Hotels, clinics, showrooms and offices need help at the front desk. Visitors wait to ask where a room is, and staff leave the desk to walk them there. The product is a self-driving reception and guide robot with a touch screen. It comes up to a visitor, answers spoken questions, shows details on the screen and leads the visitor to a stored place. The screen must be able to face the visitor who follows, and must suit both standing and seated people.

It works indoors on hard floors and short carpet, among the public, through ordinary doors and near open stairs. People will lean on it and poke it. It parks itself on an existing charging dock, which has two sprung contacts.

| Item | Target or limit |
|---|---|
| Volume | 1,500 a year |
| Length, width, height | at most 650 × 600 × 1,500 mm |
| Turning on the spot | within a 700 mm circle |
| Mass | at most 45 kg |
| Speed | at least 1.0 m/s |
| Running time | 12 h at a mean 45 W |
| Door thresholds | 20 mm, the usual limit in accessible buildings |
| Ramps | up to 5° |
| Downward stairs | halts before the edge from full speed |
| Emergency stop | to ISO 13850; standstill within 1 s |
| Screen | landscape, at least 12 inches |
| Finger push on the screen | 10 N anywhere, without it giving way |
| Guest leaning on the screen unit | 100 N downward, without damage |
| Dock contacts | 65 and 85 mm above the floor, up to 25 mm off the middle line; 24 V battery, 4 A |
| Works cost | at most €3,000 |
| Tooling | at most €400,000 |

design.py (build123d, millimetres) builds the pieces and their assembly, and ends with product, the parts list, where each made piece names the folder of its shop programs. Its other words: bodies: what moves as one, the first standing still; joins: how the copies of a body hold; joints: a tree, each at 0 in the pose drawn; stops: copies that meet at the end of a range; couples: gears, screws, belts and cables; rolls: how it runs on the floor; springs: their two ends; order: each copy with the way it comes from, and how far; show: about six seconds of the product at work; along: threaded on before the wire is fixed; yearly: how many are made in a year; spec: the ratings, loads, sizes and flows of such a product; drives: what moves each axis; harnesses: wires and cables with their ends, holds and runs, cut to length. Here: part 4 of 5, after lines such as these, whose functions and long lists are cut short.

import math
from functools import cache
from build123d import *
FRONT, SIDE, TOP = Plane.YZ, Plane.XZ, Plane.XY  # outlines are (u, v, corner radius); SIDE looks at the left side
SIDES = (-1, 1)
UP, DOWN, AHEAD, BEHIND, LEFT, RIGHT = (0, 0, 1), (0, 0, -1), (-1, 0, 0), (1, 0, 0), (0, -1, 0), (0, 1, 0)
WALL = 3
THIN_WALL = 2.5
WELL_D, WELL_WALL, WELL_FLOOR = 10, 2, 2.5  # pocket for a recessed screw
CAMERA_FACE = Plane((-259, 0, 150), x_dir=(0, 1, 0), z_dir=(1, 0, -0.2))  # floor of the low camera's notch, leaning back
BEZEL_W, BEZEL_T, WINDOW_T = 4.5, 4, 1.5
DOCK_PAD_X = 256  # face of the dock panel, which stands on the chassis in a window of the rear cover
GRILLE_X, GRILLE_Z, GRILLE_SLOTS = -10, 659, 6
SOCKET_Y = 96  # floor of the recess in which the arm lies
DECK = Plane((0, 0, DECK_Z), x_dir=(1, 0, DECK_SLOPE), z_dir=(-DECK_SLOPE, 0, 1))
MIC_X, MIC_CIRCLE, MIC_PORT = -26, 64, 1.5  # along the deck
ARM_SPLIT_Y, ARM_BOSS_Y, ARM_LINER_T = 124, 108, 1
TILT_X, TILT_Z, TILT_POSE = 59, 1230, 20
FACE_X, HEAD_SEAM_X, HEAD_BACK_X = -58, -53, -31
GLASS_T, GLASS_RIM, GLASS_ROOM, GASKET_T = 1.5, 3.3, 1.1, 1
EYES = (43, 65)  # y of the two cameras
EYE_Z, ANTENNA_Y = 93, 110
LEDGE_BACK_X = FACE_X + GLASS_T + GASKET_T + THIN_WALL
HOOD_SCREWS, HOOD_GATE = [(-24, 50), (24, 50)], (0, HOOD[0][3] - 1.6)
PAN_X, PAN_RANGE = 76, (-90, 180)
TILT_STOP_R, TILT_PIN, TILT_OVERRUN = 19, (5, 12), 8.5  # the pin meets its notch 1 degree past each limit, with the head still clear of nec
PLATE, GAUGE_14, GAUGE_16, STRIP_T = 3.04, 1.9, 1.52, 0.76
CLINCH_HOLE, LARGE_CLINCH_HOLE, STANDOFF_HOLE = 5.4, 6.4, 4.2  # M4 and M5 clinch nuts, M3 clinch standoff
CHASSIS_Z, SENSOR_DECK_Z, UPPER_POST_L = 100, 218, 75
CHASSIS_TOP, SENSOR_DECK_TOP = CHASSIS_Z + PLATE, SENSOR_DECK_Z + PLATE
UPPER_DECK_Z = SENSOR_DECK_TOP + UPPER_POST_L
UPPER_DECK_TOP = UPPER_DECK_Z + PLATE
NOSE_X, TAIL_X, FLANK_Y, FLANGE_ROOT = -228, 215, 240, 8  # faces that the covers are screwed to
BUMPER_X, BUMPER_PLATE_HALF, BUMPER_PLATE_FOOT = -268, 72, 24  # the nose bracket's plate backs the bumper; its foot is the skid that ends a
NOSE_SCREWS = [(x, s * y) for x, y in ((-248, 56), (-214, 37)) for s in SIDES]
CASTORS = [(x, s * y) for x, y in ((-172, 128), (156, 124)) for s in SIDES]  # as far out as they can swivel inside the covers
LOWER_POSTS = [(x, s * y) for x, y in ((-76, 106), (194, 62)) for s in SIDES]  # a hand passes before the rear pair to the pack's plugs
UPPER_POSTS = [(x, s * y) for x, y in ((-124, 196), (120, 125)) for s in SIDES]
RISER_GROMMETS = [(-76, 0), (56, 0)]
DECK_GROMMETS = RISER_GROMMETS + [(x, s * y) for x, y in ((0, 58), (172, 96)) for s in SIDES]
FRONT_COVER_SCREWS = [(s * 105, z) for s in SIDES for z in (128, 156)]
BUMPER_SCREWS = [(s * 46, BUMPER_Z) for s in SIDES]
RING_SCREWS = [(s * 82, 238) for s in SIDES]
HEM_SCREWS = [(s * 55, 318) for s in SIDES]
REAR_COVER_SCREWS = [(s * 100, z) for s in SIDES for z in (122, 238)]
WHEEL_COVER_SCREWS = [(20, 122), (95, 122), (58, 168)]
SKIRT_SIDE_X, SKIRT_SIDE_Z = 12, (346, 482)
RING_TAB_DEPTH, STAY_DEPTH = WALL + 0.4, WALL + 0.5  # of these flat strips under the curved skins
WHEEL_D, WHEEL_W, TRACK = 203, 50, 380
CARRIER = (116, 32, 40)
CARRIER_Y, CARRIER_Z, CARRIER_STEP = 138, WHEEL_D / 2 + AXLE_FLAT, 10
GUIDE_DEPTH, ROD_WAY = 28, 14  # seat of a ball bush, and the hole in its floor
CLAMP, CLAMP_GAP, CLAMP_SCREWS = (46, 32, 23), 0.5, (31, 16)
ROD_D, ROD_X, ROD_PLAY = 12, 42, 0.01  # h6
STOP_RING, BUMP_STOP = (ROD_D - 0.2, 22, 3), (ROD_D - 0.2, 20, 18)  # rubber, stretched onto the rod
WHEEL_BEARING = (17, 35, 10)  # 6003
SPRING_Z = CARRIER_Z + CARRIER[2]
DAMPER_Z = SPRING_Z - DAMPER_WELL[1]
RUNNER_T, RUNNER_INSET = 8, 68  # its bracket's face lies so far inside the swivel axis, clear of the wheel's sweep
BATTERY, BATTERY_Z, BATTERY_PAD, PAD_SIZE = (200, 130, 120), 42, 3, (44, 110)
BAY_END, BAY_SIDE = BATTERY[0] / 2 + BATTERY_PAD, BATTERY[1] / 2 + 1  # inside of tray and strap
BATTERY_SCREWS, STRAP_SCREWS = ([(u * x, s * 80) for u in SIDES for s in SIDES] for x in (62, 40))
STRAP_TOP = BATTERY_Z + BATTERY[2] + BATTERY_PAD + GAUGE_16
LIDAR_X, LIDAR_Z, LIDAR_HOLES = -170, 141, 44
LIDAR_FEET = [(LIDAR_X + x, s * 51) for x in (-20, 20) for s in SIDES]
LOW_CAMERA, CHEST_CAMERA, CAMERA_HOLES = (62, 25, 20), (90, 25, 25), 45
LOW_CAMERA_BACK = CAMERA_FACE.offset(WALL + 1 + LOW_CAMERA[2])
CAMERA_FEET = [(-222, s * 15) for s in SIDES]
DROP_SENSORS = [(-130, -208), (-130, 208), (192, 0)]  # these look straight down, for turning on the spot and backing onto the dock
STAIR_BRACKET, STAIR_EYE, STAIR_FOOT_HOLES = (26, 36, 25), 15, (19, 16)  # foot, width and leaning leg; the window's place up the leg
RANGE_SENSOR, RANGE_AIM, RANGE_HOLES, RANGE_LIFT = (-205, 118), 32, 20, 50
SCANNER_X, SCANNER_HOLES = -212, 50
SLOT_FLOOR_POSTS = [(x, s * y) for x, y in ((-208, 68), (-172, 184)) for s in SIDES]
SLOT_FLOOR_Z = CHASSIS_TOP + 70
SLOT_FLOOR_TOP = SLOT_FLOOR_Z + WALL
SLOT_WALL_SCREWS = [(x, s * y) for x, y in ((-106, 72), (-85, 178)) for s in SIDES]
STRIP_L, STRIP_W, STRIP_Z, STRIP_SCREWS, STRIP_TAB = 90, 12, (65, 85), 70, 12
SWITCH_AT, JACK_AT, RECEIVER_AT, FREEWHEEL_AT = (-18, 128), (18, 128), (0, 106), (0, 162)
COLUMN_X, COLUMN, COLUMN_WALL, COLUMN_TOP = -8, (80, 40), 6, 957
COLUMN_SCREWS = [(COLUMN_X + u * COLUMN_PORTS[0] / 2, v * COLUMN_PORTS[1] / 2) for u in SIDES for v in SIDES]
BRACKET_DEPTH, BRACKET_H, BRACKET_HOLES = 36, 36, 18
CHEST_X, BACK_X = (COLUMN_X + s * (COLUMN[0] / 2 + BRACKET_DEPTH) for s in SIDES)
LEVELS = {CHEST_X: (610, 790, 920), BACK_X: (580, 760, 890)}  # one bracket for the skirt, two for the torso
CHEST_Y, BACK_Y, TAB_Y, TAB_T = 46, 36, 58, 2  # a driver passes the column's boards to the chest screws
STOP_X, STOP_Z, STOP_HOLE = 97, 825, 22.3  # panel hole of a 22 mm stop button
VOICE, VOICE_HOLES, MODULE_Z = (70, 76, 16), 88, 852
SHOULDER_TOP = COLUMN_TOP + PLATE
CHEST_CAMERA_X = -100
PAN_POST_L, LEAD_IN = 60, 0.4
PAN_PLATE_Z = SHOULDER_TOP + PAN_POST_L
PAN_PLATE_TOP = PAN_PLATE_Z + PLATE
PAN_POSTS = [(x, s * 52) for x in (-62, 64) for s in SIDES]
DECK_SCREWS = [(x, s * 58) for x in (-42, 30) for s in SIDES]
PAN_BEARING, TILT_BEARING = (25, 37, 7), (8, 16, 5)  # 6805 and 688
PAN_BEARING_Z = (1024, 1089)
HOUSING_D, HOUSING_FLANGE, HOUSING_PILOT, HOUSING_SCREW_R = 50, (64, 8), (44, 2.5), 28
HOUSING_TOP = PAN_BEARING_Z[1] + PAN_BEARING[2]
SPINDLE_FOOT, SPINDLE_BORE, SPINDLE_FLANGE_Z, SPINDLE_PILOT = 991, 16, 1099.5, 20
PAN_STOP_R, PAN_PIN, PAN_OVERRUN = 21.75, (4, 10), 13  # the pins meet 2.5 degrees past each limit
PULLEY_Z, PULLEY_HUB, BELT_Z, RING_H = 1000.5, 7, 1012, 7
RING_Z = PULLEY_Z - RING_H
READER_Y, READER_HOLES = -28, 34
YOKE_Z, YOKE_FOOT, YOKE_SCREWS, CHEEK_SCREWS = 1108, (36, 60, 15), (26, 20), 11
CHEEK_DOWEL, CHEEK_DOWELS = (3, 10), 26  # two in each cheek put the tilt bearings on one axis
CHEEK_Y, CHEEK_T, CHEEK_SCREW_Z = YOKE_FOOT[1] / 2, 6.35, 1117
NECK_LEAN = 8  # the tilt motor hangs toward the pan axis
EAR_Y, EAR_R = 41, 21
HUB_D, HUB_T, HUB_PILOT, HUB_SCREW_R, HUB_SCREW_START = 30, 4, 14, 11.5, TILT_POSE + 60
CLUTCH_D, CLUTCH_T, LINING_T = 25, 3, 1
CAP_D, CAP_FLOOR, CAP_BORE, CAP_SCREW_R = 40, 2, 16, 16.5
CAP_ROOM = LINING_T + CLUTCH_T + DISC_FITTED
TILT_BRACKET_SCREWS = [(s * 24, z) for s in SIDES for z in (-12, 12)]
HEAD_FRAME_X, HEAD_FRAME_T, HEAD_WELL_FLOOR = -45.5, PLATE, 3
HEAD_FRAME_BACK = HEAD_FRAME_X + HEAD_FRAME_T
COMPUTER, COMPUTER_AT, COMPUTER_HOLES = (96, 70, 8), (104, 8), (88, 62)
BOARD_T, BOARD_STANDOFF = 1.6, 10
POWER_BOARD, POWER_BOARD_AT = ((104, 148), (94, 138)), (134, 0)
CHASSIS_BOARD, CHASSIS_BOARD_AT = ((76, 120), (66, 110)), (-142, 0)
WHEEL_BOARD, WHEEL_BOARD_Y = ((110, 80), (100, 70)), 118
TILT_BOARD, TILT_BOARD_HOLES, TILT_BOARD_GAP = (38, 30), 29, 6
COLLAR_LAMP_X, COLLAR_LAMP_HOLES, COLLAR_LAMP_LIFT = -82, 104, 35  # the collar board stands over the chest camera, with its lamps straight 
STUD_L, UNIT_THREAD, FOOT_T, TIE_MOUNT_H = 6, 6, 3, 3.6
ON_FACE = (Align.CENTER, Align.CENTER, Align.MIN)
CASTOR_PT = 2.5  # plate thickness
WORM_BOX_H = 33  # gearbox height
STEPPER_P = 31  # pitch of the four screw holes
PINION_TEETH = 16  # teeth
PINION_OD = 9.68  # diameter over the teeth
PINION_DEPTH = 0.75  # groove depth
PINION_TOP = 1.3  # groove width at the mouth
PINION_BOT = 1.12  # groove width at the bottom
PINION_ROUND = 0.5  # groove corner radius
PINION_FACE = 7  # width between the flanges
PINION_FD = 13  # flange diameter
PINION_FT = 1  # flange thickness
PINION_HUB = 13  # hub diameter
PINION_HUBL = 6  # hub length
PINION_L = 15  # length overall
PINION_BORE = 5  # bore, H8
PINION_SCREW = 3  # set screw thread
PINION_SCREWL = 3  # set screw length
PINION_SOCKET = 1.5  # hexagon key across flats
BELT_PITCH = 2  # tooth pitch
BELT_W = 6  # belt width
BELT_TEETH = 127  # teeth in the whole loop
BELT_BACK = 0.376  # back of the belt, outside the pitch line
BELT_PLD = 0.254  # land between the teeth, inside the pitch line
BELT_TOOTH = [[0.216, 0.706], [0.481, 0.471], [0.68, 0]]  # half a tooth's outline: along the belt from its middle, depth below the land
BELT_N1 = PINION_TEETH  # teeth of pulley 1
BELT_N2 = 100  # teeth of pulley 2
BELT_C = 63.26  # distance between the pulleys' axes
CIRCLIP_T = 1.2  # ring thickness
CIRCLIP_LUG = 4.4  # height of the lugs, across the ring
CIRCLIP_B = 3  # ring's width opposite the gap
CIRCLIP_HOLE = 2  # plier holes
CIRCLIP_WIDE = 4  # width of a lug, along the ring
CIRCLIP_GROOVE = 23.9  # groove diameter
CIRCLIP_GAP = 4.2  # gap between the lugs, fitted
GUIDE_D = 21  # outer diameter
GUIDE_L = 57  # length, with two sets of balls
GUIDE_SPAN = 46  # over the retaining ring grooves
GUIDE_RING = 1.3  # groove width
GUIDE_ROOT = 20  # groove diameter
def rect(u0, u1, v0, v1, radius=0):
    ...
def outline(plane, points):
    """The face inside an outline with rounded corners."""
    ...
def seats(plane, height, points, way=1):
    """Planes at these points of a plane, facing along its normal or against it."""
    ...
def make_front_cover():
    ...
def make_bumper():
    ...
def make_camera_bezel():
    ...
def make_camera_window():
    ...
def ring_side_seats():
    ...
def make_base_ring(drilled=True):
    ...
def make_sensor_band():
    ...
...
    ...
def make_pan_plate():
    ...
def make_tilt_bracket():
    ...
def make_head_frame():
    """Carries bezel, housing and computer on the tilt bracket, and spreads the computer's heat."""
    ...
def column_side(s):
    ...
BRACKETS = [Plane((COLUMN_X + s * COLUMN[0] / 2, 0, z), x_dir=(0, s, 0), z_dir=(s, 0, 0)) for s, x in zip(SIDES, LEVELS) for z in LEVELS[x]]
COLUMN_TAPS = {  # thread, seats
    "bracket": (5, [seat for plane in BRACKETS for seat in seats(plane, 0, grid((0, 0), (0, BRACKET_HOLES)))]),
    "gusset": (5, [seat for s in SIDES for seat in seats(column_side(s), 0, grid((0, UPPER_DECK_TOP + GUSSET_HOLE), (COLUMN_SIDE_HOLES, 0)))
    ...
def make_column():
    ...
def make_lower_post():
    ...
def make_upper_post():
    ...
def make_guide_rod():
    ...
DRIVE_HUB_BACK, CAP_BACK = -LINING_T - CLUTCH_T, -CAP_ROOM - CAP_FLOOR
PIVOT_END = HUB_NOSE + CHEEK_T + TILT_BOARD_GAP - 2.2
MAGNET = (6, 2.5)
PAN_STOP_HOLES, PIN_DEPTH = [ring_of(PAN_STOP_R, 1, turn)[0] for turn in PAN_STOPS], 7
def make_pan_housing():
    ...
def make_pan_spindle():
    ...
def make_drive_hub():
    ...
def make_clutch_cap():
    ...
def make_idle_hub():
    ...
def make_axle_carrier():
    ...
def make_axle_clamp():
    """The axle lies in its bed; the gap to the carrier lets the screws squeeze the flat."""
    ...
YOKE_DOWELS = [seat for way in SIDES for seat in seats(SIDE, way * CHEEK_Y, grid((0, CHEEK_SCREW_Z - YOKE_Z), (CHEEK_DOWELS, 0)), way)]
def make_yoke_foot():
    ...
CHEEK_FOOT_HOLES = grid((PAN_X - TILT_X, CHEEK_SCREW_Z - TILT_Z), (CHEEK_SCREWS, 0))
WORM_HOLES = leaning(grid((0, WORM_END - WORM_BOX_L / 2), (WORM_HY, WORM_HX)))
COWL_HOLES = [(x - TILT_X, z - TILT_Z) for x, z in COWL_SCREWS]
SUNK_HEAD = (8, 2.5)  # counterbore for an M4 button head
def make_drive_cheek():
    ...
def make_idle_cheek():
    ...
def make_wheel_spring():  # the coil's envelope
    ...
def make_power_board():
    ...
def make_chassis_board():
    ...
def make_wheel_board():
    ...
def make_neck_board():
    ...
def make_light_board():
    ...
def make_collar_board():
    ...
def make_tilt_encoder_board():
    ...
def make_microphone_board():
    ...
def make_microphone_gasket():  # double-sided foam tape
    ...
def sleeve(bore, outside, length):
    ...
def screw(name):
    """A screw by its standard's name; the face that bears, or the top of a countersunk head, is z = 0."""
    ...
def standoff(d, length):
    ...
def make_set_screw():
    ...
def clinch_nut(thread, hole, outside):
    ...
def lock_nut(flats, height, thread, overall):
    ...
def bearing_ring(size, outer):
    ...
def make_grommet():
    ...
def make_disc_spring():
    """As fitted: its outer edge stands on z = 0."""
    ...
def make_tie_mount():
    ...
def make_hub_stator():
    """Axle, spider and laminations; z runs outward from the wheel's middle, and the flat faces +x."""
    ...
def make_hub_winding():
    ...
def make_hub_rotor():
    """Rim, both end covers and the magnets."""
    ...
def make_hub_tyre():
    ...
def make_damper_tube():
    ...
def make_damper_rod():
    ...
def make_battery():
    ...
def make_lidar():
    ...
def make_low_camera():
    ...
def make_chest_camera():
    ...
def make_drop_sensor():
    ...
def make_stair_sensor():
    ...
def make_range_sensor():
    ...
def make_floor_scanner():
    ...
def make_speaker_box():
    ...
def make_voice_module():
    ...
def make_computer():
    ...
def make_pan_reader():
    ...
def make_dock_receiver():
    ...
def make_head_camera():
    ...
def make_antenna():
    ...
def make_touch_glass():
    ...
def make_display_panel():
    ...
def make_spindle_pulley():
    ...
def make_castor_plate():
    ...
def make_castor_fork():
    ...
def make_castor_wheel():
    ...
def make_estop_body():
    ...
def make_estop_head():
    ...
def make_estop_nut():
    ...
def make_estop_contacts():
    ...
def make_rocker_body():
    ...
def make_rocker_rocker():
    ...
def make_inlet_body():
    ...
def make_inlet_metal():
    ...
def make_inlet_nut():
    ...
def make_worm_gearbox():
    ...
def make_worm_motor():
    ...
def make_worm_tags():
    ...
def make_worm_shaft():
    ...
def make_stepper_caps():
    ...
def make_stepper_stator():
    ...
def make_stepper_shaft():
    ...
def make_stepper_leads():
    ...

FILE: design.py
def make_pinion_pulley():
    with BuildSketch() as groove:
        Polygon((0.3, PINION_TOP / 2), (-PINION_DEPTH, PINION_BOT / 2), (-PINION_DEPTH, -PINION_BOT / 2), (0.3, -PINION_TOP / 2), align=None)
        fillet(groove.vertices().sort_by(Axis.X)[:2], PINION_ROUND)
    with BuildPart() as pulley:
        with Locations((0, 0, PINION_HUBL)):
            Cylinder(PINION_OD / 2 - PINION_DEPTH - 0.4, PINION_L - PINION_HUBL, align=(Align.CENTER, Align.CENTER, Align.MIN))
        with Locations((0, 0, PINION_HUBL), (0, 0, PINION_L - PINION_FT)):
            Cylinder(PINION_FD / 2, PINION_FT, align=(Align.CENTER, Align.CENTER, Align.MIN))
        Cylinder(PINION_HUB / 2, PINION_HUBL, align=(Align.CENTER, Align.CENTER, Align.MIN))
        Cylinder(PINION_BORE / 2, 3 * PINION_L, mode=Mode.SUBTRACT)
        for turn in (0, 90):  # threaded holes for the set screws
            with Locations(Location((0, 0, PINION_HUBL / 2), (0, 0, turn)) * Location((0, 0, 0), (0, 90, 0))):
                Cylinder(PINION_SCREW / 2 + 0.03, PINION_HUB, align=(Align.CENTER, Align.CENTER, Align.MIN), mode=Mode.SUBTRACT)
        with BuildSketch(Plane.XY.offset(PINION_HUBL + PINION_FT)):
            Circle(PINION_OD / 2)
            Circle(PINION_OD / 2 - PINION_DEPTH - 0.4, mode=Mode.SUBTRACT)
            with PolarLocations(PINION_OD / 2, PINION_TEETH):
                add(groove.sketch, mode=Mode.SUBTRACT)
        extrude(amount=PINION_FACE)
    return pulley.part


def make_pinion_set_screws():
    with BuildPart() as screws:
        start = PINION_BORE / 2
        for turn in (0, 90):
            with BuildSketch(Plane(Location((0, 0, PINION_HUBL / 2), (0, 0, turn)) * Location((start, 0, 0), (0, 90, 0)))):
                Circle(PINION_SCREW / 2)
            extrude(amount=PINION_SCREWL)
            with BuildSketch(Plane(Location((0, 0, PINION_HUBL / 2), (0, 0, turn)) * Location((start + PINION_SCREWL, 0, 0), (0, 90, 0)))):
                RegularPolygon(PINION_SOCKET / 2, 6, major_radius=False)
            extrude(amount=-PINION_SCREWL / 2, mode=Mode.SUBTRACT)
    return screws.part


def belt_point(s, h):
    # the point that lies s along the loop, clockwise from the top of pulley 1, and h outside the pitch line
    r1, r2 = BELT_N1 * BELT_PITCH / (2 * math.pi), BELT_N2 * BELT_PITCH / (2 * math.pi)
    a = math.asin((r1 - r2) / BELT_C)
    run = BELT_C * math.cos(a)
    if s < run:  # upper run
        return (r1 + h) * math.sin(a) + s * math.cos(a), (r1 + h) * math.cos(a) - s * math.sin(a)
    s -= run
    if s < r2 * (math.pi - 2 * a):  # round pulley 2
        t = math.pi / 2 - a - s / r2
        return BELT_C + (r2 + h) * math.cos(t), (r2 + h) * math.sin(t)
    s -= r2 * (math.pi - 2 * a)
    if s < run:  # lower run
        return BELT_C + (r2 + h) * math.sin(a) - s * math.cos(a), -(r2 + h) * math.cos(a) - s * math.sin(a)
    t = a - math.pi / 2 - (s - run) / r1  # round pulley 1
    return (r1 + h) * math.cos(t), (r1 + h) * math.sin(t)


def make_pan_belt():
    half = [(u, -BELT_PLD - depth) for u, depth in BELT_TOOTH]
    inside = [belt_point((k + 0.5) * BELT_PITCH + u, h) for k in range(BELT_TEETH) for u, h in [(-u, h) for u, h in half[::-1]] + half]
    a = math.asin((BELT_N1 - BELT_N2) * BELT_PITCH / (2 * math.pi * BELT_C))
    r1, r2 = [n * BELT_PITCH / (2 * math.pi) + BELT_BACK for n in (BELT_N1, BELT_N2)]
    top1, top2 = (r1 * math.sin(a), r1 * math.cos(a)), (BELT_C + r2 * math.sin(a), r2 * math.cos(a))
    with BuildPart() as belt:
        with BuildLine(Plane.XY.offset(-BELT_W / 2)) as back:  # the smooth back
            Line(top1, top2)
            ThreePointArc(top2, (BELT_C + r2, 0), (top2[0], -top2[1]))
            Line((top2[0], -top2[1]), (top1[0], -top1[1]))
            ThreePointArc((top1[0], -top1[1]), (-r1, 0), top1)
        extrude(Face(back.wire(), [Wire.make_polygon([(x, y, -BELT_W / 2) for x, y in inside])]), amount=BELT_W, dir=(0, 0, 1))
    return belt.part


def make_circlip_ring():
    inner = CIRCLIP_GROOVE / 2  # it sits on the groove's floor
    across = CIRCLIP_GAP / 2 + CIRCLIP_WIDE / 2  # from the middle to a plier hole
    with BuildPart() as ring:
        with BuildSketch() as flat:
            with Locations((0, 0.2 * CIRCLIP_B)):
                Circle(inner + 0.8 * CIRCLIP_B)  # off centre: the ring thins towards its lugs
            with Locations((-across, -0.6 * inner), (across, -0.6 * inner)):
                Rectangle(CIRCLIP_WIDE, inner + CIRCLIP_LUG, align=(Align.CENTER, Align.MAX))
            Circle(inner + CIRCLIP_LUG, mode=Mode.INTERSECT)
            Circle(inner, mode=Mode.SUBTRACT)
            Rectangle(CIRCLIP_GAP, inner + 2 * CIRCLIP_LUG, align=(Align.CENTER, Align.MAX), mode=Mode.SUBTRACT)
            fillet(flat.vertices(), 0.15 * CIRCLIP_B)
            down = math.sqrt((inner + CIRCLIP_LUG - CIRCLIP_HOLE) ** 2 - across**2)
            with Locations((-across, -down), (across, -down)):
                Circle(CIRCLIP_HOLE / 2, mode=Mode.SUBTRACT)  # for the pliers
        extrude(amount=CIRCLIP_T)
    return ring.part


def make_guide_bush():
    with BuildPart() as bush:
        Cylinder(GUIDE_D / 2, GUIDE_L, align=ON_FACE)
        chamfer(bush.edges().filter_by(GeomType.CIRCLE), LEAD_IN)
        for z in ((GUIDE_L - GUIDE_SPAN) / 2, (GUIDE_L + GUIDE_SPAN) / 2 - GUIDE_RING):
            revolve(outline(SIDE, rect(GUIDE_ROOT / 2, GUIDE_D, z, z + GUIDE_RING)), mode=Mode.SUBTRACT)
        Hole(ROD_D / 2 + 0.02)
    return bush.part


# ---------------------------------------------------------------- where the pieces sit

HEAD = Location((TILT_X, 0, TILT_Z), (0, TILT_POSE, 0))
HEAD_BACK = Plane(HEAD).x_dir
NECK = Pos(TILT_X, 0, TILT_Z)
PAN = Pos(PAN_X, 0, 0)


def on_head(planes):
    return [Plane(HEAD * plane.location) for plane in planes]


def in_head(*point):
    return Plane(HEAD).from_local_coords(point)


def on_each(planes, height, points=((0, 0),), way=1):
    return [seat for plane in planes for seat in seats(plane, height, points, way)]


CASTOR_SEATS = [Plane((x, y, CHASSIS_Z), x_dir=(-1, 0, 0), z_dir=(0, 0, 1)) for x, y in CASTORS]
WHEELS = [Plane((0, s * TRACK / 2, WHEEL_D / 2), x_dir=(0, 0, 1), z_dir=(0, s, 0)) for s in SIDES]
CARRIERS = seats(TOP, CARRIER_Z, grid((0, 0), (0, 2 * CARRIER_Y)))
RUNNERS = [Plane(seat.from_local_coords((0, -RUNNER_T / 2)), x_dir=(-x, 0, 0), z_dir=(0, x, 0)) for seat, (x, _) in zip(RUNNER_BRACKETS, CASTORS)]
RUNNER_FACES = [Plane(seat.location * SIDE.offset(RUNNER_T).location) for seat in RUNNER_BRACKETS]
GUSSETS = [Plane((COLUMN_X, s * COLUMN[1] / 2, UPPER_DECK_TOP), x_dir=(s, 0, 0), z_dir=(0, 0, 1)) for s in SIDES]
TORSO_BRACKETS, REAR_BRACKETS = BRACKETS[1:3] + BRACKETS[4:], BRACKETS[3:]
BOARD_Z = SENSOR_DECK_Z + BOARD_STANDOFF
WHEEL_BOARDS = [Plane((0, s * WHEEL_BOARD_Y, BOARD_Z), x_dir=(s, 0, 0), z_dir=(0, 0, 1)) for s in SIDES]
COLLAR_LAMP_Z = SHOULDER_TOP + COLLAR_LAMP_LIFT
CHEST_CAMERA_SEAT = Plane((CHEST_CAMERA_X, 0, SHOULDER_TOP), x_dir=(0, 1, 0), z_dir=(0, 0, 1))
STEPPER = Plane((STEPPER_X, 0, PAN_PLATE_TOP), x_dir=(1, 0, 0), z_dir=(0, 0, -1))
PINION = Plane((STEPPER_X, 0, PULLEY_Z + PULLEY_HUB - PINION_HUBL), x_dir=(0, -1, 0), z_dir=(0, 0, 1))
IDLE_CHEEK, DRIVE_CHEEK = (Plane((TILT_X, s * CHEEK_Y, TILT_Z), x_dir=(1, 0, 0), z_dir=(0, -1, 0)) for s in SIDES)
WORM = Plane(DRIVE_CHEEK.origin, x_dir=Vector(0, 0, 1).rotate(Axis.Y, -NECK_LEAN), z_dir=(0, 1, 0))
HUBS = on_head([Plane((0, s * (EAR_Y + PLATE), 0), x_dir=Vector(1, 0, 0).rotate(Axis.Y, -HUB_SCREW_START), z_dir=(0, -s, 0)) for s in SIDES])
TILT_BEARINGS = [Plane((TILT_X, s * (CHEEK_Y + CHEEK_T - TILT_BEARING[2]), TILT_Z), z_dir=(0, s, 0)) for s in SIDES]
[MIC_SEAT] = seats(DECK, -WALL, [(MIC_X, 0)], -1)
[STOP_SEAT] = seats(FRONT, STOP_X, [(0, STOP_Z)])
SWITCH_SEAT, FREEWHEEL_SEAT, JACK_SEAT = seats(FRONT, DOCK_PAD_X, [SWITCH_AT, FREEWHEEL_AT, JACK_AT])
STRIPS = seats(FRONT, DOCK_PAD_X, [(0, z) for z in STRIP_Z])
[VOICE_SEAT] = seats(column_side(-1), 0, [(0, MODULE_Z)])
[NECK_BOARD_SEAT] = seats(column_side(1), BOARD_STANDOFF, [(0, MODULE_Z)])
LIDAR_SEAT, SCANNER_SEAT, READER_SEAT = Plane((LIDAR_X, 0, LIDAR_Z)), Plane((SCANNER_X, 0, SENSOR_DECK_TOP)), Plane((PAN_X, READER_Y, SHOULDER_TOP))
DROP_SEATS = seats(TOP, CHASSIS_TOP, DROP_SENSORS)
STAIR_LEGS = [Plane(seat.location * STAIR_LEG.location) for seat in STAIR_SEATS]
STAIR_SENSORS = on_each(STAIR_LEGS, GAUGE_16, [(-STAIR_EYE, 0)])
BATTERY_SEAT = TOP.offset(BATTERY_Z)
BATTERY_PADS = [*seats(TOP, STRAP_TOP - GAUGE_16, grid((0, 0), (PAD_SIZE[0] + 8, 0)), -1),
                *[Plane((s * BAY_END, 0, BATTERY_Z + 8 + PAD_SIZE[0] / 2), x_dir=UP, z_dir=(-s, 0, 0)) for s in SIDES]]
[LOW_CAMERA_SEAT] = on_each([LOW_CAMERA_BACK], 0, way=-1)
[RECEIVER_SEAT] = seats(FRONT, DOCK_PAD_X - THIN_WALL, [RECEIVER_AT], -1)
[COMPUTER_SEAT] = on_head(seats(FRONT, HEAD_FRAME_BACK, [COMPUTER_AT]))
[HEAD_CAMERA_SEAT] = on_head(seats(FRONT, LEDGE_BACK_X + 6, [(sum(EYES) / 2, EYE_Z)], -1))
SPEAKERS = on_each(map(column_side, SIDES), 0, [(0, GRILLE_Z)])


def on_cheeks(height, points):
    return [*seats(IDLE_CHEEK, height, points), *seats(DRIVE_CHEEK, -height, points, -1)]


# The machine screws come with a locking patch on their thread
SCREWS = {  # standard, and a plane under each head
    "Castor bolt": ("ISO7380 M6x16", seats(TOP, CHASSIS_Z - CASTOR_PT, CASTOR_BOLTS, -1)),
    "Chassis screw": ("ISO7380 M6x12", seats(TOP, CHASSIS_Z, LOWER_POSTS + RODS, -1)),
    "Sensor deck screw": ("ISO7380 M6x12", seats(TOP, SENSOR_DECK_TOP, LOWER_POSTS + RODS)),
    "Upper post screw": ("ISO7380 M6x12", seats(TOP, SENSOR_DECK_Z, UPPER_POSTS, -1)),
    "Upper deck screw": ("ISO7380 M6x12", seats(TOP, UPPER_DECK_TOP, UPPER_POSTS)),
    "Column foot screw": ("ISO7380 M6x20", seats(TOP, SENSOR_DECK_Z, COLUMN_SCREWS, -1)),
    "Column top screw": ("ISO7380 M6x20", seats(TOP, SHOULDER_TOP, COLUMN_SCREWS)),
    "Axle screw": ("ISO4762 M6x55", on_each(CARRIERS, CARRIER[2], grid((0, 0), CLAMP_SCREWS))),
    "Damper screw": ("ISO7380 M4x8", seats(TOP, SENSOR_DECK_TOP, DAMPERS)),
    "Runner screw": ("ISO7380 M4x12", on_each(RUNNER_FACES, 0, RUNNER_SCREWS)),
    "Runner bracket screw": ("ISO7380 M5x10", on_each(RUNNER_BRACKETS, CHASSIS_Z - PLATE, RUNNER_FEET, -1)),
    "Battery screw": ("ISO7380 M5x8", seats(TOP, CHASSIS_Z - GAUGE_16, BATTERY_SCREWS, -1)),
    "Strap screw": ("ISO7380 M3x6", seats(TOP, CHASSIS_TOP + GAUGE_16, STRAP_SCREWS)),
    "Lidar screw": ("ISO7380 M3x6", seats(TOP, LIDAR_Z - GAUGE_16, grid((LIDAR_X, 0), (LIDAR_HOLES, LIDAR_HOLES)), -1)),
    "Lidar bracket screw": ("ISO7380 M3x6", seats(TOP, CHASSIS_Z - GAUGE_16, LIDAR_FEET, -1)),
    "Low camera screw": ("ISO7380 M3x6", seats(LOW_CAMERA_BACK, GAUGE_16, grid((0, 0), (CAMERA_HOLES, 0)))),
    "Camera bracket screw": ("ISO7380 M3x6", seats(TOP, CHASSIS_TOP + GAUGE_16, CAMERA_FEET)),
    "Drop sensor screw": ("ISO7380 M3x6", seats(TOP, CHASSIS_TOP + FOOT_T, DROP_SCREWS)),
    "Stair sensor screw": ("ISO7380 M3x6", on_each(STAIR_LEGS, GAUGE_16 + FOOT_T, STAIR_SCREWS)),
    "Stair bracket screw": ("ISO7380 M3x6", on_each(STAIR_SEATS, GAUGE_16, STAIR_FEET)),
    "Slot floor screw": ("ISO7380 M3x8", seats(TOP, SLOT_FLOOR_TOP, SLOT_FLOOR_POSTS)),
    "Slot wall screw": ("ISO7380 M3x6", seats(TOP, SENSOR_DECK_Z - THIN_WALL, SLOT_WALL_SCREWS, -1)),

    "Range sensor screw": ("ISO7380 M3x8", seats(TOP, SENSOR_DECK_TOP + RANGE_LIFT + FOOT_T, RANGE_POSTS)),
    "Scanner screw": ("ISO7380 M3x6", seats(TOP, SENSOR_DECK_TOP + FOOT_T, grid((SCANNER_X, 0), (0, SCANNER_HOLES)))),
    "Board screw": ("ISO7380 M3x6", seats(TOP, BOARD_Z + BOARD_T, BOARD_POSTS)),
    "Tail lamp screw": ("ISO7380 M3x6", on_each(TAIL_LAMPS, BOARD_T, LAMP_SCREWS)),
    "Side lamp screw": ("TAPPING 2.9x8", on_each(SIDE_LAMPS, -BOARD_T, LAMP_SCREWS, -1)),
    "Collar lamp screw": ("ISO7380 M3x6", seats(TOP, COLLAR_LAMP_Z + BOARD_T, COLLAR_LAMP_POSTS)),
    "Gusset screw": ("ISO7380 M5x10", on_each(COLUMN_TAPS["gusset"][1], PLATE) + seats(TOP, UPPER_DECK_TOP + PLATE, GUSSET_FEET)),
    "Stay screw": ("ISO7380 M5x8", on_each(COLUMN_TAPS["stay"][1], GAUGE_14) + seats(TOP, UPPER_DECK_TOP + GAUGE_14, STAY_FEET)),
    "Bracket screw": ("ISO7380 M5x8", on_each(COLUMN_TAPS["bracket"][1], GAUGE_14)),
    "Speaker screw": ("ISO7380 M3x8", on_each(COLUMN_TAPS["speaker"][1], FOOT_T)),
    "Voice module screw": ("ISO7380 M3x8", on_each(COLUMN_TAPS["voice"][1], FOOT_T)),
    "Neck board screw": ("ISO7380 M3x6", on_each(COLUMN_TAPS["board"][1], BOARD_STANDOFF + BOARD_T)),
    "Chest camera screw": ("ISO7380 M3x8", seats(CHEST_CAMERA_SEAT, -PLATE, grid((0, 0), (CAMERA_HOLES, 0)), -1)),
    "Reader screw": ("ISO7380 M3x6", seats(TOP, SHOULDER_TOP + FOOT_T, grid((PAN_X, READER_Y), (READER_HOLES, 0)))),
    "Pan plate screw": ("ISO7380 M4x10", seats(TOP, PAN_PLATE_TOP, PAN_POSTS)),
    "Housing screw": ("ISO7380 M4x10", seats(TOP, PAN_PLATE_Z, ring_of(HOUSING_SCREW_R, 4, 45, (PAN_X, 0)), -1)),
    "Pan motor screw": ("ISO7380 M3x6", seats(STEPPER, PLATE, grid((0, 0), (STEPPER_P, STEPPER_P)))),
    "Yoke screw": ("ISO4762 M4x16", seats(TOP, YOKE_Z + YOKE_FOOT[2] - 5, grid((PAN_X, 0), YOKE_SCREWS))),
    "Cheek screw": ("ISO7380 M4x12", on_cheeks(CHEEK_T - SUNK_HEAD[1], CHEEK_FOOT_HOLES)),
    "Tilt motor screw": ("ISO7380 M4x8", seats(DRIVE_CHEEK, SUNK_HEAD[1] - CHEEK_T, WORM_HOLES, -1)),
    "Encoder screw": ("ISO7380 M3x6", seats(IDLE_CHEEK, -TILT_BOARD_GAP - BOARD_T, grid((0, 0), (TILT_BOARD_HOLES, 0)), -1)),
    "Cowl screw": ("ISO7380 M3x8", on_cheeks(CHEEK_T + THIN_WALL, COWL_HOLES)),
    "Hub screw": ("ISO7380 M3x8", seats(HUBS[0], -HUB_T, ring_of(HUB_SCREW_R, 3), -1)),
    "Clutch screw": ("ISO7380 M3x10", seats(HUBS[1], CAP_BACK, ring_of(CAP_SCREW_R, 3), -1)),
    "Tilt bracket screw": ("ISO7380 M4x8", on_head(seats(FRONT, HEAD_FRAME_X, TILT_BRACKET_SCREWS, -1))),
    "Computer screw": ("ISO7380 M3x6", on_head(seats(FRONT, HEAD_FRAME_BACK + FOOT_T, grid(COMPUTER_AT, COMPUTER_HOLES)))),
    "Head screw": ("TAPPING 2.9x13", on_head(on_each(head_wells(), HEAD_WELL_FLOOR))),
    "Hood screw": ("ISO7380 M3x10", on_head(seats(FRONT, HEAD_BACK_X + WELL_FLOOR, HOOD_SCREWS))),
    "Front cover screw": ("TAPPING 4.2x13", seats(FRONT, NOSE_X + PLATE, FRONT_COVER_SCREWS) + seats(FRONT, BUMPER_X + PLATE, BUMPER_SCREWS)),
    "Nose screw": ("ISO7380 M5x10", seats(TOP, CHASSIS_Z - PLATE, NOSE_SCREWS, -1)),
    "Ring screw": ("TAPPING 4.2x13", seats(FRONT, NOSE_X + PLATE, RING_SCREWS)),
    "Ring side screw": ("ISO10642 M4x10", ring_side_seats()),
    "Wheel cover screw": ("ISO7380 M4x10", [seat for s in (1, -1) for seat in seats(SIDE, s * FLANK_Y + s * WELL_FLOOR, WHEEL_COVER_SCREWS, s)]),
    "Rear cover screw": ("ISO7380 M4x10", seats(FRONT, TAIL_X + WELL_FLOOR, REAR_COVER_SCREWS)),
    "Dock panel screw": ("ISO7380 M4x10", on_each(dock_wells(), WELL_FLOOR)),
    "Strip screw": ("ISO7380 M3x8", on_each(STRIPS, STRIP_T, grid((0, 0), (STRIP_SCREWS, 0)))),
    "Apron screw": ("TAPPING 4.2x9.5", on_each(apron_wells(), 0, way=-1)),
    "Front skirt screw": ("TAPPING 4.2x13", seats(FRONT, NOSE_X + PLATE, HEM_SCREWS) + on_each(panel_seats(CHEST_X, LEVELS[CHEST_X][:1]), -GAUGE_14, way=-1)),
    "Rear skirt screw": ("ISO7380 M4x8", on_each(panel_seats(BACK_X, LEVELS[BACK_X][:1]), WELL_FLOOR)),
    "Skirt side screw": ("ISO10642 M4x10", skirt_side_seats()),
    "Arm screw": ("TAPPING 4.2x25", [*arm_seats(SOCKET_Y - WALL, way=-1), *arm_seats(WALL - SOCKET_Y)]),
    "Side shell screw": ("ISO7380 M4x8", on_each(TORSO_BRACKETS, BRACKET_DEPTH + TAB_T, grid((0, 0), (2 * TAB_Y, 0)))),
    "Chest screw": ("TAPPING 4.2x13", on_each(panel_seats(CHEST_X, LEVELS[CHEST_X][1:]), -GAUGE_14, way=-1)),
    "Deck screw": ("ISO7380 M4x10", seats(TOP, PAN_PLATE_TOP + WELL_FLOOR, DECK_SCREWS)),
    "Back screw": ("ISO7380 M4x8", on_each(panel_seats(BACK_X, LEVELS[BACK_X][1:]), WELL_FLOOR))}

STANDOFFS = {  # male-female hexagon standoffs: thread, length, and a plane under each
    "Slot floor standoff": (3, 70, seats(TOP, CHASSIS_TOP, SLOT_FLOOR_POSTS)),
    "Range sensor standoff": (3, RANGE_LIFT, seats(TOP, SENSOR_DECK_TOP, RANGE_POSTS)),
    "Tail lamp standoff": (3, 20, on_each(TAIL_LAMPS, -20, LAMP_SCREWS)),
    "Collar lamp standoff": (3, COLLAR_LAMP_LIFT, seats(TOP, SHOULDER_TOP, COLLAR_LAMP_POSTS)),
    "Neck board standoff": (3, BOARD_STANDOFF, COLUMN_TAPS["board"][1]),
    "Pan standoff": (4, PAN_POST_L, seats(TOP, SHOULDER_TOP, PAN_POSTS)),
    "Encoder standoff": (3, TILT_BOARD_GAP, seats(IDLE_CHEEK, 0, grid((0, 0), (TILT_BOARD_HOLES, 0)), -1))}

CLINCH_NUTS = [  # the sheet, and the nut's seat on it
    *[(sheet, seat) for k, sheet in enumerate(("Chassis plate-1", "Sensor deck-1")) for seat in seats(FRONT, TAIL_X - PLATE, REAR_COVER_SCREWS[k::2], -1)],
    *[("Chassis plate-1", seat) for s in SIDES for seat in seats(SIDE, s * (FLANK_Y - PLATE), WHEEL_COVER_SCREWS, -s)],
    *[("Chassis plate-1", seat) for seat in on_each(dock_wells(), -PLATE, way=-1)],
    *[("Sensor deck-1", seat) for seat in on_each(ring_side_seats(), -RING_TAB_DEPTH - PLATE, way=-1)],
    *[(f"Skirt stay-{1 + k // 2}", seat) for k, seat in enumerate(on_each(skirt_side_seats(), -STAY_DEPTH - GAUGE_14, way=-1))],
    *[("Shoulder plate-1", seat) for seat in seats(TOP, COLUMN_TOP, PAN_POSTS, -1)],
    *[("Tilt bracket-1", seat) for seat in on_head(seats(FRONT, HEAD_FRAME_BACK + PLATE, TILT_BRACKET_SCREWS))],
    *[("Pan plate-1", seat) for seat in seats(TOP, PAN_PLATE_Z, DECK_SCREWS, -1)],
    *[(f"Shell bracket-{k}", seat) for k, bracket in enumerate(BRACKETS, 1) for y, users in ((BACK_Y, REAR_BRACKETS), (TAB_Y, TORSO_BRACKETS)) if bracket in users
      for seat in seats(bracket, BRACKET_DEPTH - GAUGE_14, grid((0, 0), (2 * y, 0)), -1)]]
LARGE_CLINCH_NUTS = [*[("Chassis plate-1", seat) for seat in seats(TOP, CHASSIS_TOP, CHASSIS_NUTS)],
                     *[("Upper deck-1", seat) for seat in seats(TOP, UPPER_DECK_Z, GUSSET_FEET + STAY_FEET, -1)]]


def screws(name):
    standard, planes = SCREWS[name]
    return [plane.location * screw(standard) for plane in planes]


def standoffs(name):
    d, length, planes = STANDOFFS[name]
    return [plane.location * standoff(d, length) for plane in planes]


def placed(planes, piece):
    return [plane.location * piece for plane in planes]


def mount(host, at, along, facing):
    return f"{host}-1", Plane(at, x_dir=along, z_dir=facing)


COLUMN_FRONT, COLUMN_BACK = (COLUMN_X + s * COLUMN[0] / 2 for s in SIDES)
COLUMN_TIES = (345, 455, 545, 680)
MOTOR_TIE_Y = 58  # on top of the battery strap: each motor lead rises from its axle in an S, clear of the chassis plate's edge
TIES = {  # the copy that each tie mount is stuck to, and its seat, with x along the bundle
    **{f"motor {s}": mount("Battery strap", (0, s * MOTOR_TIE_Y, STRAP_TOP), (0, -s, 0), UP) for s in SIDES},
    **{f"flank {s}": mount("Slot floor", (-124, s * 140, SLOT_FLOOR_Z), (-1.4, s, 0), DOWN) for s in SIDES},
    "low camera": mount("Slot floor", (-160, -72, SLOT_FLOOR_Z), (1, 0.4, 0), DOWN),
    **{f"link {s}": mount("Sensor deck", (COLUMN_X + s * 45, -31, SENSOR_DECK_TOP), BEHIND, UP) for s in SIDES},
    **{f"feed {s}": mount("Sensor deck", (84, s * 126, SENSOR_DECK_TOP), (-0.4, s, 0), UP) for s in SIDES},
    **{f"stair {s}": mount("Sensor deck", (-102, s * 104, SENSOR_DECK_TOP), (0.7, s, 0), UP) for s in SIDES},
    "battery": mount("Column", (COLUMN_BACK, -10, 252), UP, BEHIND),
    "tail": mount("Sensor deck", (122, 80, SENSOR_DECK_Z), RIGHT, DOWN),
    **{f"front {z}": mount("Column", (COLUMN_FRONT, 0, z), UP, AHEAD) for z in COLUMN_TIES},
    **{f"back {z}": mount("Column", (COLUMN_BACK, 0, z), UP, BEHIND) for z in COLUMN_TIES},
    "speaker": mount("Column", (COLUMN_FRONT, 0, 745), RIGHT, AHEAD),
    "reader": mount("Shoulder plate", (8, 0, SHOULDER_TOP), RIGHT, UP),
    "shoulder": mount("Pan plate", (-26, -32, PAN_PLATE_TOP), (0.6, -1, 0), UP),
    "pan": mount("Column", (23, COLUMN[1] / 2, 922), (1, 0, 1), RIGHT),
    "neck": mount("Idle cheek", (68, -CHEEK_Y, 1156), UP, RIGHT),
    "tilt": mount("Tilt motor gearbox", (TILT_X + 4, CHEEK_Y - WORM_BOX_H, TILT_Z - 12), (-0.5, 0, 1), LEFT),
    "head": mount("Head frame", in_head(HEAD_FRAME_BACK, 28, 30), RIGHT, HEAD_BACK)}


if __name__ == "__main__":
    assembly = Compound(children=[
        make_front_cover(),  # Front cover-1
        make_bumper(),  # Bumper-1
        make_base_ring(),  # Base ring-1
        make_sensor_band(),  # Sensor band-1
        make_rear_cover(),  # Rear cover-1
        make_dock_panel(),  # Dock panel-1
        make_slot_floor(),  # Slot floor-1
        make_slot_wall(),  # Slot wall-1
        make_front_skirt(),  # Front skirt-1
        make_rear_skirt(),  # Rear skirt-1
        make_apron(),  # Apron-1
        make_chest_panel(),  # Chest panel-1
        make_visor(),  # Visor-1
        make_emblem(),  # Emblem-1
        make_back_panel(),  # Back panel-1
        make_shoulder_deck(),  # Shoulder deck-1
        make_collar_lens(),  # Collar lens-1
        CAMERA_FACE.location * make_camera_bezel(),  # Camera bezel-1
        CAMERA_FACE.offset(-WINDOW_T).location * make_camera_window(),  # Camera window-1
        DECK.location * make_deck_plate(),  # Deck plate-1
        make_left_range_window(),  # Left range window-1
        make_right_range_window(),  # Right range window-1
        make_left_tail_light(),  # Left tail light-1
        make_right_tail_light(),  # Right tail light-1
        make_left_wheel_cover(),  # Left wheel cover-1
        make_right_wheel_cover(),  # Right wheel cover-1
        make_left_wheel_arch(),  # Left wheel arch-1
        make_right_wheel_arch(),  # Right wheel arch-1
        make_left_side_light(),  # Left side light-1
        make_right_side_light(),  # Right side light-1
        make_left_side_shell(),  # Left side shell-1
        make_right_side_shell(),  # Right side shell-1
        make_left_inner_arm(),  # Left inner arm-1
        make_right_inner_arm(),  # Right inner arm-1
        make_left_upper_arm(),  # Left upper arm-1
        make_right_upper_arm(),  # Right upper arm-1
        make_left_forearm(),  # Left forearm-1
        make_right_forearm(),  # Right forearm-1
        make_left_arm_cap(),  # Left arm cap-1
        make_right_arm_cap(),  # Right arm cap-1
        NECK * make_left_neck_cowl(),  # Left neck cowl-1
        NECK * make_right_neck_cowl(),  # Right neck cowl-1
        *placed([SIDE.offset(SOCKET_Y), SIDE.offset(-SOCKET_Y - ARM_LINER_T)], make_arm_liner()),  # Arm liner
        HEAD * FRONT.offset(FACE_X + GLASS_T).location * make_glass_gasket(),  # Glass gasket-1
        HEAD * make_head_bezel(),  # Head bezel-1
        HEAD * make_head_housing(),  # Head housing-1
        HEAD * make_hinge_hood(),  # Hinge hood-1
        HEAD * make_touch_glass(),  # Touch glass-1
        HEAD * make_display_panel(),  # Display panel-1
        HEAD * make_head_frame(),  # Head frame-1
        HEAD * make_tilt_bracket(),  # Tilt bracket-1
        make_chassis_plate(),  # Chassis plate-1
        make_nose_bracket(),  # Nose bracket-1
        make_sensor_deck(),  # Sensor deck-1
        make_upper_deck(),  # Upper deck-1
        make_battery_tray(),  # Battery tray-1
        make_battery_strap(),  # Battery strap-1
        make_lidar_bracket(),  # Lidar bracket-1
        make_camera_bracket(),  # Camera bracket-1
        make_column(),  # Column-1
        make_shoulder_plate(),  # Shoulder plate-1
        make_pan_plate(),  # Pan plate-1
        *placed(seats(TOP, CHASSIS_TOP, LOWER_POSTS), make_lower_post()),  # Lower post
        *placed(seats(TOP, SENSOR_DECK_TOP, UPPER_POSTS), make_upper_post()),  # Upper post
        *placed(CASTOR_SEATS, make_castor_plate()),  # Castor plate
        *placed(CASTOR_SEATS, make_castor_fork()),  # Castor fork
        *placed(CASTOR_SEATS, make_castor_wheel()),  # Castor wheel
        *placed(seats(TOP, CHASSIS_TOP, CASTOR_BOLTS), lock_nut(10, 5.2, 6, 7)),  # Castor nut
        *placed(seats(TOP, CHASSIS_TOP, RODS), make_guide_rod()),  # Guide rod
        *placed(seats(TOP, CHASSIS_TOP, RODS), sleeve(*STOP_RING)),  # Stop ring
        *placed(seats(TOP, SPRING_Z, RODS), make_wheel_spring()),  # Wheel spring
        *placed(CARRIERS, make_axle_carrier()),  # Axle carrier
        *placed(on_each(CARRIERS, -CLAMP_GAP), make_axle_clamp()),  # Axle clamp
        *placed(seats(TOP, SPRING_Z - GUIDE_DEPTH, RODS), make_guide_bush()),  # Guide bush
        *placed(seats(TOP, SENSOR_DECK_Z, RODS, -1), sleeve(*BUMP_STOP)),  # Bump stop
        *placed(seats(TOP, DAMPER_Z, DAMPERS), make_damper_tube()),  # Damper tube
        *placed(seats(TOP, DAMPER_Z, DAMPERS), make_damper_rod()),  # Damper rod
        *placed(RUNNER_BRACKETS, make_runner_bracket()),  # Runner bracket
        *placed(RUNNERS, make_sill_runner()),  # Sill runner
        *placed(WHEELS, make_hub_stator()),  # Hub stator
        *placed(WHEELS, make_hub_winding()),  # Hub winding
        *placed(WHEELS, make_hub_rotor()),  # Hub rotor
        *placed(WHEELS, make_hub_tyre()),  # Hub tyre
        *placed(on_each(WHEELS, -20) + on_each(WHEELS, 10), bearing_ring(WHEEL_BEARING, False)),  # Hub bearing inner
        *placed([Plane((PAN_X, 0, z)) for z in PAN_BEARING_Z], bearing_ring(PAN_BEARING, False)),  # Pan bearing inner
        *placed(TILT_BEARINGS, bearing_ring(TILT_BEARING, False)),  # Tilt bearing inner
        *placed(on_each(WHEELS, -20) + on_each(WHEELS, 10), bearing_ring(WHEEL_BEARING, True)),  # Hub bearing outer
        *placed([Plane((PAN_X, 0, z)) for z in PAN_BEARING_Z], bearing_ring(PAN_BEARING, True)),  # Pan bearing outer
        *placed(TILT_BEARINGS, bearing_ring(TILT_BEARING, True)),  # Tilt bearing outer
        BATTERY_SEAT.location * make_battery(),  # Battery-1
        *placed(BATTERY_PADS, make_battery_pad()),  # Battery pad
        LIDAR_SEAT.location * make_lidar(),  # Lidar-1
        LOW_CAMERA_SEAT.location * make_low_camera(),  # Low camera-1
        *placed(DROP_SEATS, make_drop_sensor()),  # Drop sensor
        *placed(STAIR_SEATS, make_stair_sensor_bracket()),  # Stair sensor bracket
        *placed(STAIR_SENSORS, make_stair_sensor()),  # Stair sensor
        *placed(RANGE_SENSORS, make_range_sensor()),  # Range sensor
        SCANNER_SEAT.location * make_floor_scanner(),  # Floor scanner-1
        Pos(*POWER_BOARD_AT, BOARD_Z) * make_power_board(),  # Power board-1
        Pos(*CHASSIS_BOARD_AT, BOARD_Z) * make_chassis_board(),  # Chassis board-1
        *placed(WHEEL_BOARDS, make_wheel_board()),  # Wheel board
        NECK_BOARD_SEAT.location * make_neck_board(),  # Neck board-1
        *placed([*on_each(SIDE_LAMPS, -BOARD_T), *TAIL_LAMPS], make_light_board()),  # Light board
        Pos(COLLAR_LAMP_X, 0, COLLAR_LAMP_Z) * make_collar_board(),  # Collar board-1
        IDLE_CHEEK.offset(-TILT_BOARD_GAP - BOARD_T).location * make_tilt_encoder_board(),  # Tilt encoder board-1
        MIC_SEAT.location * make_microphone_gasket(),  # Microphone gasket-1
        MIC_SEAT.offset(GASKET_T).location * make_microphone_board(),  # Microphone board-1
        *placed(seats(TOP, SENSOR_DECK_Z, BOARD_POSTS), sleeve(3, STANDOFF_HOLE, BOARD_STANDOFF)),  # Board standoff
        *placed(on_head(seats(FRONT, HEAD_FRAME_X, HOOD_SCREWS)), sleeve(3, STANDOFF_HOLE, 12)),  # Hood standoff
        *placed([seat for _, seat in CLINCH_NUTS], clinch_nut(4, CLINCH_HOLE, 7.9)),  # Clinch nut
        *placed([seat for _, seat in LARGE_CLINCH_NUTS], clinch_nut(5, LARGE_CLINCH_HOLE, 8.7)),  # Large clinch nut
        *placed([seat for _, seat in TIES.values()], make_tie_mount()),  # Tie mount
        *placed(seats(TOP, SENSOR_DECK_Z, DECK_GROMMETS) + seats(TOP, UPPER_DECK_Z, RISER_GROMMETS) + seats(TOP, COLUMN_TOP, [(PAN_X, 0)]), make_grommet()),  # Grommet
        *placed(STRIPS, make_charging_strip()),  # Charging strip
        *placed(on_each(STRIPS, -THIN_WALL, grid((0, 0), (STRIP_SCREWS, 0)), -1), lock_nut(5.5, 2.4, 3, 4)),  # Strip nut
        RECEIVER_SEAT.location * make_dock_receiver(),  # Dock receiver-1
        SWITCH_SEAT.location * make_rocker_body(),  # Power switch body-1
        SWITCH_SEAT.location * make_rocker_rocker(),  # Power switch rocker-1
        FREEWHEEL_SEAT.location * make_rocker_body(),  # Freewheel switch body-1
        FREEWHEEL_SEAT.location * make_rocker_rocker(),  # Freewheel switch rocker-1
        JACK_SEAT.location * make_inlet_body(),  # Charge socket body-1
        JACK_SEAT.location * make_inlet_metal(),  # Charge socket metal-1
        JACK_SEAT.location * make_inlet_nut(),  # Charge socket nut-1
        STOP_SEAT.location * Rot(Z=90) * make_estop_body(),  # Stop button body-1
        STOP_SEAT.location * Rot(Z=90) * make_estop_head(),  # Stop button head-1
        STOP_SEAT.location * Rot(Z=90) * make_estop_nut(),  # Stop button nut-1
        STOP_SEAT.location * Rot(Z=90) * make_estop_contacts(),  # Stop button contacts-1
        *placed(GUSSETS, make_column_gusset()),  # Column gusset
        *[Location((SKIRT_SIDE_X, 0, 0), turn) * Pos(-SKIRT_SIDE_X, 0, 0) * make_skirt_stay() for turn in (0, 180)],  # Skirt stay
        *placed(BRACKETS, make_shell_bracket()),  # Shell bracket
        *placed(SPEAKERS, make_speaker_box()),  # Speaker box
        VOICE_SEAT.location * make_voice_module(),  # Voice module-1
        CHEST_CAMERA_SEAT.location * make_chest_camera(),  # Chest camera-1
        PAN * make_pan_housing(),  # Pan housing-1

        PAN * make_pan_spindle(),  # Pan spindle-1
        PAN * Pos(Z=PAN_BEARING_Z[0] - 1.25) * make_circlip_ring(),  # Circlip-1
        PAN * Pos(Z=PULLEY_Z) * make_spindle_pulley(),  # Spindle pulley-1
        *placed([Plane((PAN_X, 0, PULLEY_Z + PULLEY_HUB / 2), z_dir=way).offset(PAN_BEARING[0] / 2 + 6) for way in ((1, 0, 0), (0, 1, 0))], make_set_screw()),  # Pulley set screw
        PAN * Pos(Z=RING_Z) * sleeve(PAN_BEARING[0] + 0.05, 40, RING_H),  # Encoder ring-1
        READER_SEAT.location * make_pan_reader(),  # Pan reader-1
        *placed(seats(Plane(PAN), HOUSING_TOP - PIN_DEPTH, PAN_STOP_HOLES) + seats(Plane(PAN), SPINDLE_FLANGE_Z + PIN_DEPTH, [(PAN_STOP_R, 0)], -1), sleeve(0, *PAN_PIN)),  # Pan stop pin
        *placed(seats(DRIVE_CHEEK, -1.5, [(TILT_STOP_R, 0)], -1), sleeve(0, *TILT_PIN)),  # Tilt stop pin
        STEPPER.location * make_stepper_caps(),  # Pan motor caps-1
        STEPPER.location * make_stepper_stator(),  # Pan motor stator-1
        STEPPER.location * make_stepper_shaft(),  # Pan motor shaft-1
        STEPPER.location * make_stepper_leads(),  # Pan motor leads-1
        PINION.location * make_pinion_pulley(),  # Motor pulley-1
        PINION.location * make_pinion_set_screws(),  # Motor pulley set screws-1
        Pos(STEPPER_X, 0, BELT_Z) * make_pan_belt(),  # Pan belt-1
        PAN * Pos(Z=YOKE_Z) * make_yoke_foot(),  # Yoke foot-1
        *[PAN * Pos(Z=YOKE_Z) * dowel for dowel in placed(on_each(YOKE_DOWELS, -CHEEK_DOWEL[1] / 2), sleeve(0, *CHEEK_DOWEL))],  # Cheek dowel
        IDLE_CHEEK.location * make_idle_cheek(),  # Idle cheek-1
        DRIVE_CHEEK.location * make_drive_cheek(),  # Drive cheek-1
        WORM.location * make_worm_gearbox(),  # Tilt motor gearbox-1
        WORM.location * make_worm_motor(),  # Tilt motor can-1
        WORM.location * make_worm_tags(),  # Tilt motor tags-1
        Plane(WORM.origin, x_dir=HUBS[1].x_dir, z_dir=WORM.z_dir).location * make_worm_shaft(),  # Tilt motor shaft-1
        HUBS[0].location * make_idle_hub(),  # Idle hub-1
        HUBS[1].location * make_drive_hub(),  # Drive hub-1
        HUBS[1].offset(-LINING_T).location * sleeve(HUB_PILOT + 0.2, CLUTCH_D, LINING_T),  # Clutch lining-1
        HUBS[1].offset(-CAP_ROOM).location * make_disc_spring(),  # Clutch spring-1
        HUBS[1].location * make_clutch_cap(),  # Clutch cap-1
        HUBS[0].offset(PIVOT_END - MAGNET[1]).location * sleeve(0, *MAGNET),  # Tilt magnet-1
        COMPUTER_SEAT.location * make_computer(),  # Computer-1
        HEAD_CAMERA_SEAT.location * make_head_camera(),  # Head camera-1
        *placed(on_head(seats(FRONT, LEDGE_BACK_X, [(ANTENNA_Y, EYE_Z)])), make_antenna()),  # Antenna
        *standoffs("Slot floor standoff"),  # Slot floor standoff
        *standoffs("Range sensor standoff"),  # Range sensor standoff
        *standoffs("Tail lamp standoff"),  # Tail lamp standoff
        *standoffs("Collar lamp standoff"),  # Collar lamp standoff
        *standoffs("Neck board standoff"),  # Neck board standoff
        *standoffs("Pan standoff"),  # Pan standoff
        *standoffs("Encoder standoff"),  # Encoder standoff
        *screws("Castor bolt"),  # Castor bolt
        *screws("Chassis screw"),  # Chassis screw
        *screws("Sensor deck screw"),  # Sensor deck screw
        *screws("Upper post screw"),  # Upper post screw
        *screws("Upper deck screw"),  # Upper deck screw
        *screws("Column foot screw"),  # Column foot screw
        *screws("Column top screw"),  # Column top screw
        *screws("Axle screw"),  # Axle screw
        *screws("Damper screw"),  # Damper screw
        *screws("Runner screw"),  # Runner screw
        *screws("Runner bracket screw"),  # Runner bracket screw
        *screws("Battery screw"),  # Battery screw
        *screws("Strap screw"),  # Strap screw
        *screws("Lidar screw"),  # Lidar screw
        *screws("Lidar bracket screw"),  # Lidar bracket screw
        *screws("Low camera screw"),  # Low camera screw
        *screws("Camera bracket screw"),  # Camera bracket screw
        *screws("Drop sensor screw"),  # Drop sensor screw
        *screws("Stair sensor screw"),  # Stair sensor screw
        *screws("Stair bracket screw"),  # Stair bracket screw
        *screws("Slot floor screw"),  # Slot floor screw
        *screws("Slot wall screw"),  # Slot wall screw
        *screws("Range sensor screw"),  # Range sensor screw
        *screws("Scanner screw"),  # Scanner screw
        *screws("Board screw"),  # Board screw
        *screws("Tail lamp screw"),  # Tail lamp screw
        *screws("Side lamp screw"),  # Side lamp screw
        *screws("Collar lamp screw"),  # Collar lamp screw
        *screws("Gusset screw"),  # Gusset screw
        *screws("Stay screw"),  # Stay screw
        *screws("Bracket screw"),  # Bracket screw
        *screws("Speaker screw"),  # Speaker screw
        *screws("Voice module screw"),  # Voice module screw
        *screws("Neck board screw"),  # Neck board screw
        *screws("Chest camera screw"),  # Chest camera screw
        *screws("Reader screw"),  # Reader screw
        *screws("Pan plate screw"),  # Pan plate screw
        *screws("Housing screw"),  # Housing screw
        *screws("Pan motor screw"),  # Pan motor screw
        *screws("Yoke screw"),  # Yoke screw
        *screws("Cheek screw"),  # Cheek screw
        *screws("Tilt motor screw"),  # Tilt motor screw
        *screws("Encoder screw"),  # Encoder screw
        *screws("Cowl screw"),  # Cowl screw
        *screws("Hub screw"),  # Hub screw
        *screws("Clutch screw"),  # Clutch screw
        *screws("Tilt bracket screw"),  # Tilt bracket screw
        *screws("Computer screw"),  # Computer screw
        *screws("Head screw"),  # Head screw
        *screws("Hood screw"),  # Hood screw
        *screws("Front cover screw"),  # Front cover screw
        *screws("Nose screw"),  # Nose screw
        *screws("Ring screw"),  # Ring screw
        *screws("Ring side screw"),  # Ring side screw
        *screws("Wheel cover screw"),  # Wheel cover screw
        *screws("Rear cover screw"),  # Rear cover screw
        *screws("Dock panel screw"),  # Dock panel screw
        *screws("Strip screw"),  # Strip screw
        *screws("Apron screw"),  # Apron screw
        *screws("Front skirt screw"),  # Front skirt screw
        *screws("Rear skirt screw"),  # Rear skirt screw
        *screws("Skirt side screw"),  # Skirt side screw
        *screws("Arm screw"),  # Arm screw
        *screws("Side shell screw"),  # Side shell screw
        *screws("Chest screw"),  # Chest screw
        *screws("Deck screw"),  # Deck screw
        *screws("Back screw"),  # Back screw
    ])


# ---------------------------------------------------------------- pieces and how they hold

SILVER, BRIGHT, GREY, SLATE = "#a3abb2 paint", "#cdd3d6 paint", "#717d89 paint", "#414c59 paint"
DARK, BLACK, GLOSS, CYAN = "#333b45 plastic", "#15171a plastic", "#07090d plastic", "#35c8ff plastic"
STEEL, SHEET_ALLOY, BAR_ALLOY, BAR_STEEL = "mild steel S235", "aluminium 5052-H32", "aluminium 6061-T6", "free-cutting steel 11SMnPb30"
HANDS = ("Left", "Right")


def pair(name):
    return [f"{hand} {name}" for hand in HANDS]


def copies(name, numbers):
    return [f"{name}-{k}" for k in (range(1, numbers + 1) if isinstance(numbers, int) else numbers)]


def first(*names):
    return [f"{name}-1" for name in names]


def every(*names):
    return [copy for name in names for copy in copies(name, len((SCREWS | STANDOFFS)[name][-1]))]


def thread(d, start, end, male=False):
    return {"male": male, "d": d, "pitch": {3: 0.5, 4: 0.7}[d], "from": start, "to": end}


def tapped_base(pitch):
    return [thread(3, (x, y, 0), (x, y, UNIT_THREAD)) for x, y in grid((0, 0), pitch)]


def unit(name, material, finish, grams, threads=()):
    return {"bought": name, "material": material, "finish": finish, "grams": grams, **({"threads": threads} if threads else {})}


MADE = [  # material, finish, pieces
    ("ABS", SILVER, ["Front cover", "Base ring", "Rear cover", "Slot wall", "Shoulder deck", *pair("arm cap")]),
    ("ABS", BRIGHT, ["Apron", "Back panel", *pair("side shell"), *pair("upper arm")]),
    ("ABS", GREY, ["Front skirt", "Rear skirt", "Chest panel", *pair("wheel arch")]),
    ("ABS", SLATE, pair("forearm")),
    ("ABS", DARK, ["Sensor band", "Dock panel", "Arm liner", *pair("inner arm")]),
    ("ABS", BLACK, ["Slot floor", *pair("wheel cover")]),
    ("ABS", "chrome", ["Camera bezel"]),
    ("TPE", "black rubber", ["Bumper"]),
    ("acetal (POM)", BLACK, ["Sill runner"]),
    ("PC", GLOSS, ["Visor", *pair("range window")]),
    ("PC", CYAN, ["Collar lens", *pair("side light"), *pair("tail light")]),
    ("PC", "#66778f plastic", ["Deck plate"]),
    ("acrylic", GLOSS, ["Camera window"]),
    ("acrylic", "#a8142c plastic", ["Emblem"]),
    ("PC-ABS", SILVER, ["Head bezel"]),
    ("PC-ABS", DARK, ["Head housing", "Hinge hood"]),
    ("PC-ABS", "#717d89 plastic", pair("neck cowl")),
    ("foam", "black foam", ["Battery pad", "Microphone gasket", "Glass gasket"]),
    (STEEL, "dark grey paint", ["Chassis plate", "Nose bracket"]),
    (STEEL, "zinc steel", ["Battery tray", "Battery strap", "Lidar bracket", "Camera bracket", "Stair sensor bracket", "Runner bracket", "Column gusset", "Skirt stay", "Shell bracket", "Tilt bracket"]),
    (SHEET_ALLOY, "aluminium", ["Sensor deck", "Upper deck", "Shoulder plate", "Pan plate", "Head frame"]),
    ("brass C260", "nickel", ["Charging strip"]),
    ("aluminium 6063-T6", "anodised aluminium", ["Column"]),
    (BAR_ALLOY, "aluminium", ["Axle carrier", "Axle clamp", "Pan housing", "Pan spindle", "Yoke foot", "Drive cheek", "Idle cheek"]),
    (BAR_STEEL, "zinc steel", ["Lower post", "Upper post", "Drive hub", "Clutch cap"]),
    ("stainless steel 303", "stainless steel", ["Idle hub"]),
    ("steel C45", "ground steel", ["Guide rod"]),
    ("spring steel", "blackened steel", ["Wheel spring"]),
    ("FR4", "green plastic", ["Power board", "Chassis board", "Wheel board", "Neck board", "Light board", "Collar board", "Tilt encoder board", "Microphone board"])]

HUB_MOTOR = "hub servo motor wheel 8 inch, 24 V 150 W, 6.5 N m, Hall sensors and 1024-line encoder"
OIL_DAMPER = "hydraulic damper 12 x 65, stroke 45, M4 ends, 50 N in and 10 N out at 50 mm/s"
DISPLAY = "touch display 14 inch 1920 x 1080, eDP, 6 W"
MOTOR_PULLEY = "timing pulley GT2, 16 teeth, 6 mm belt, bore 5"
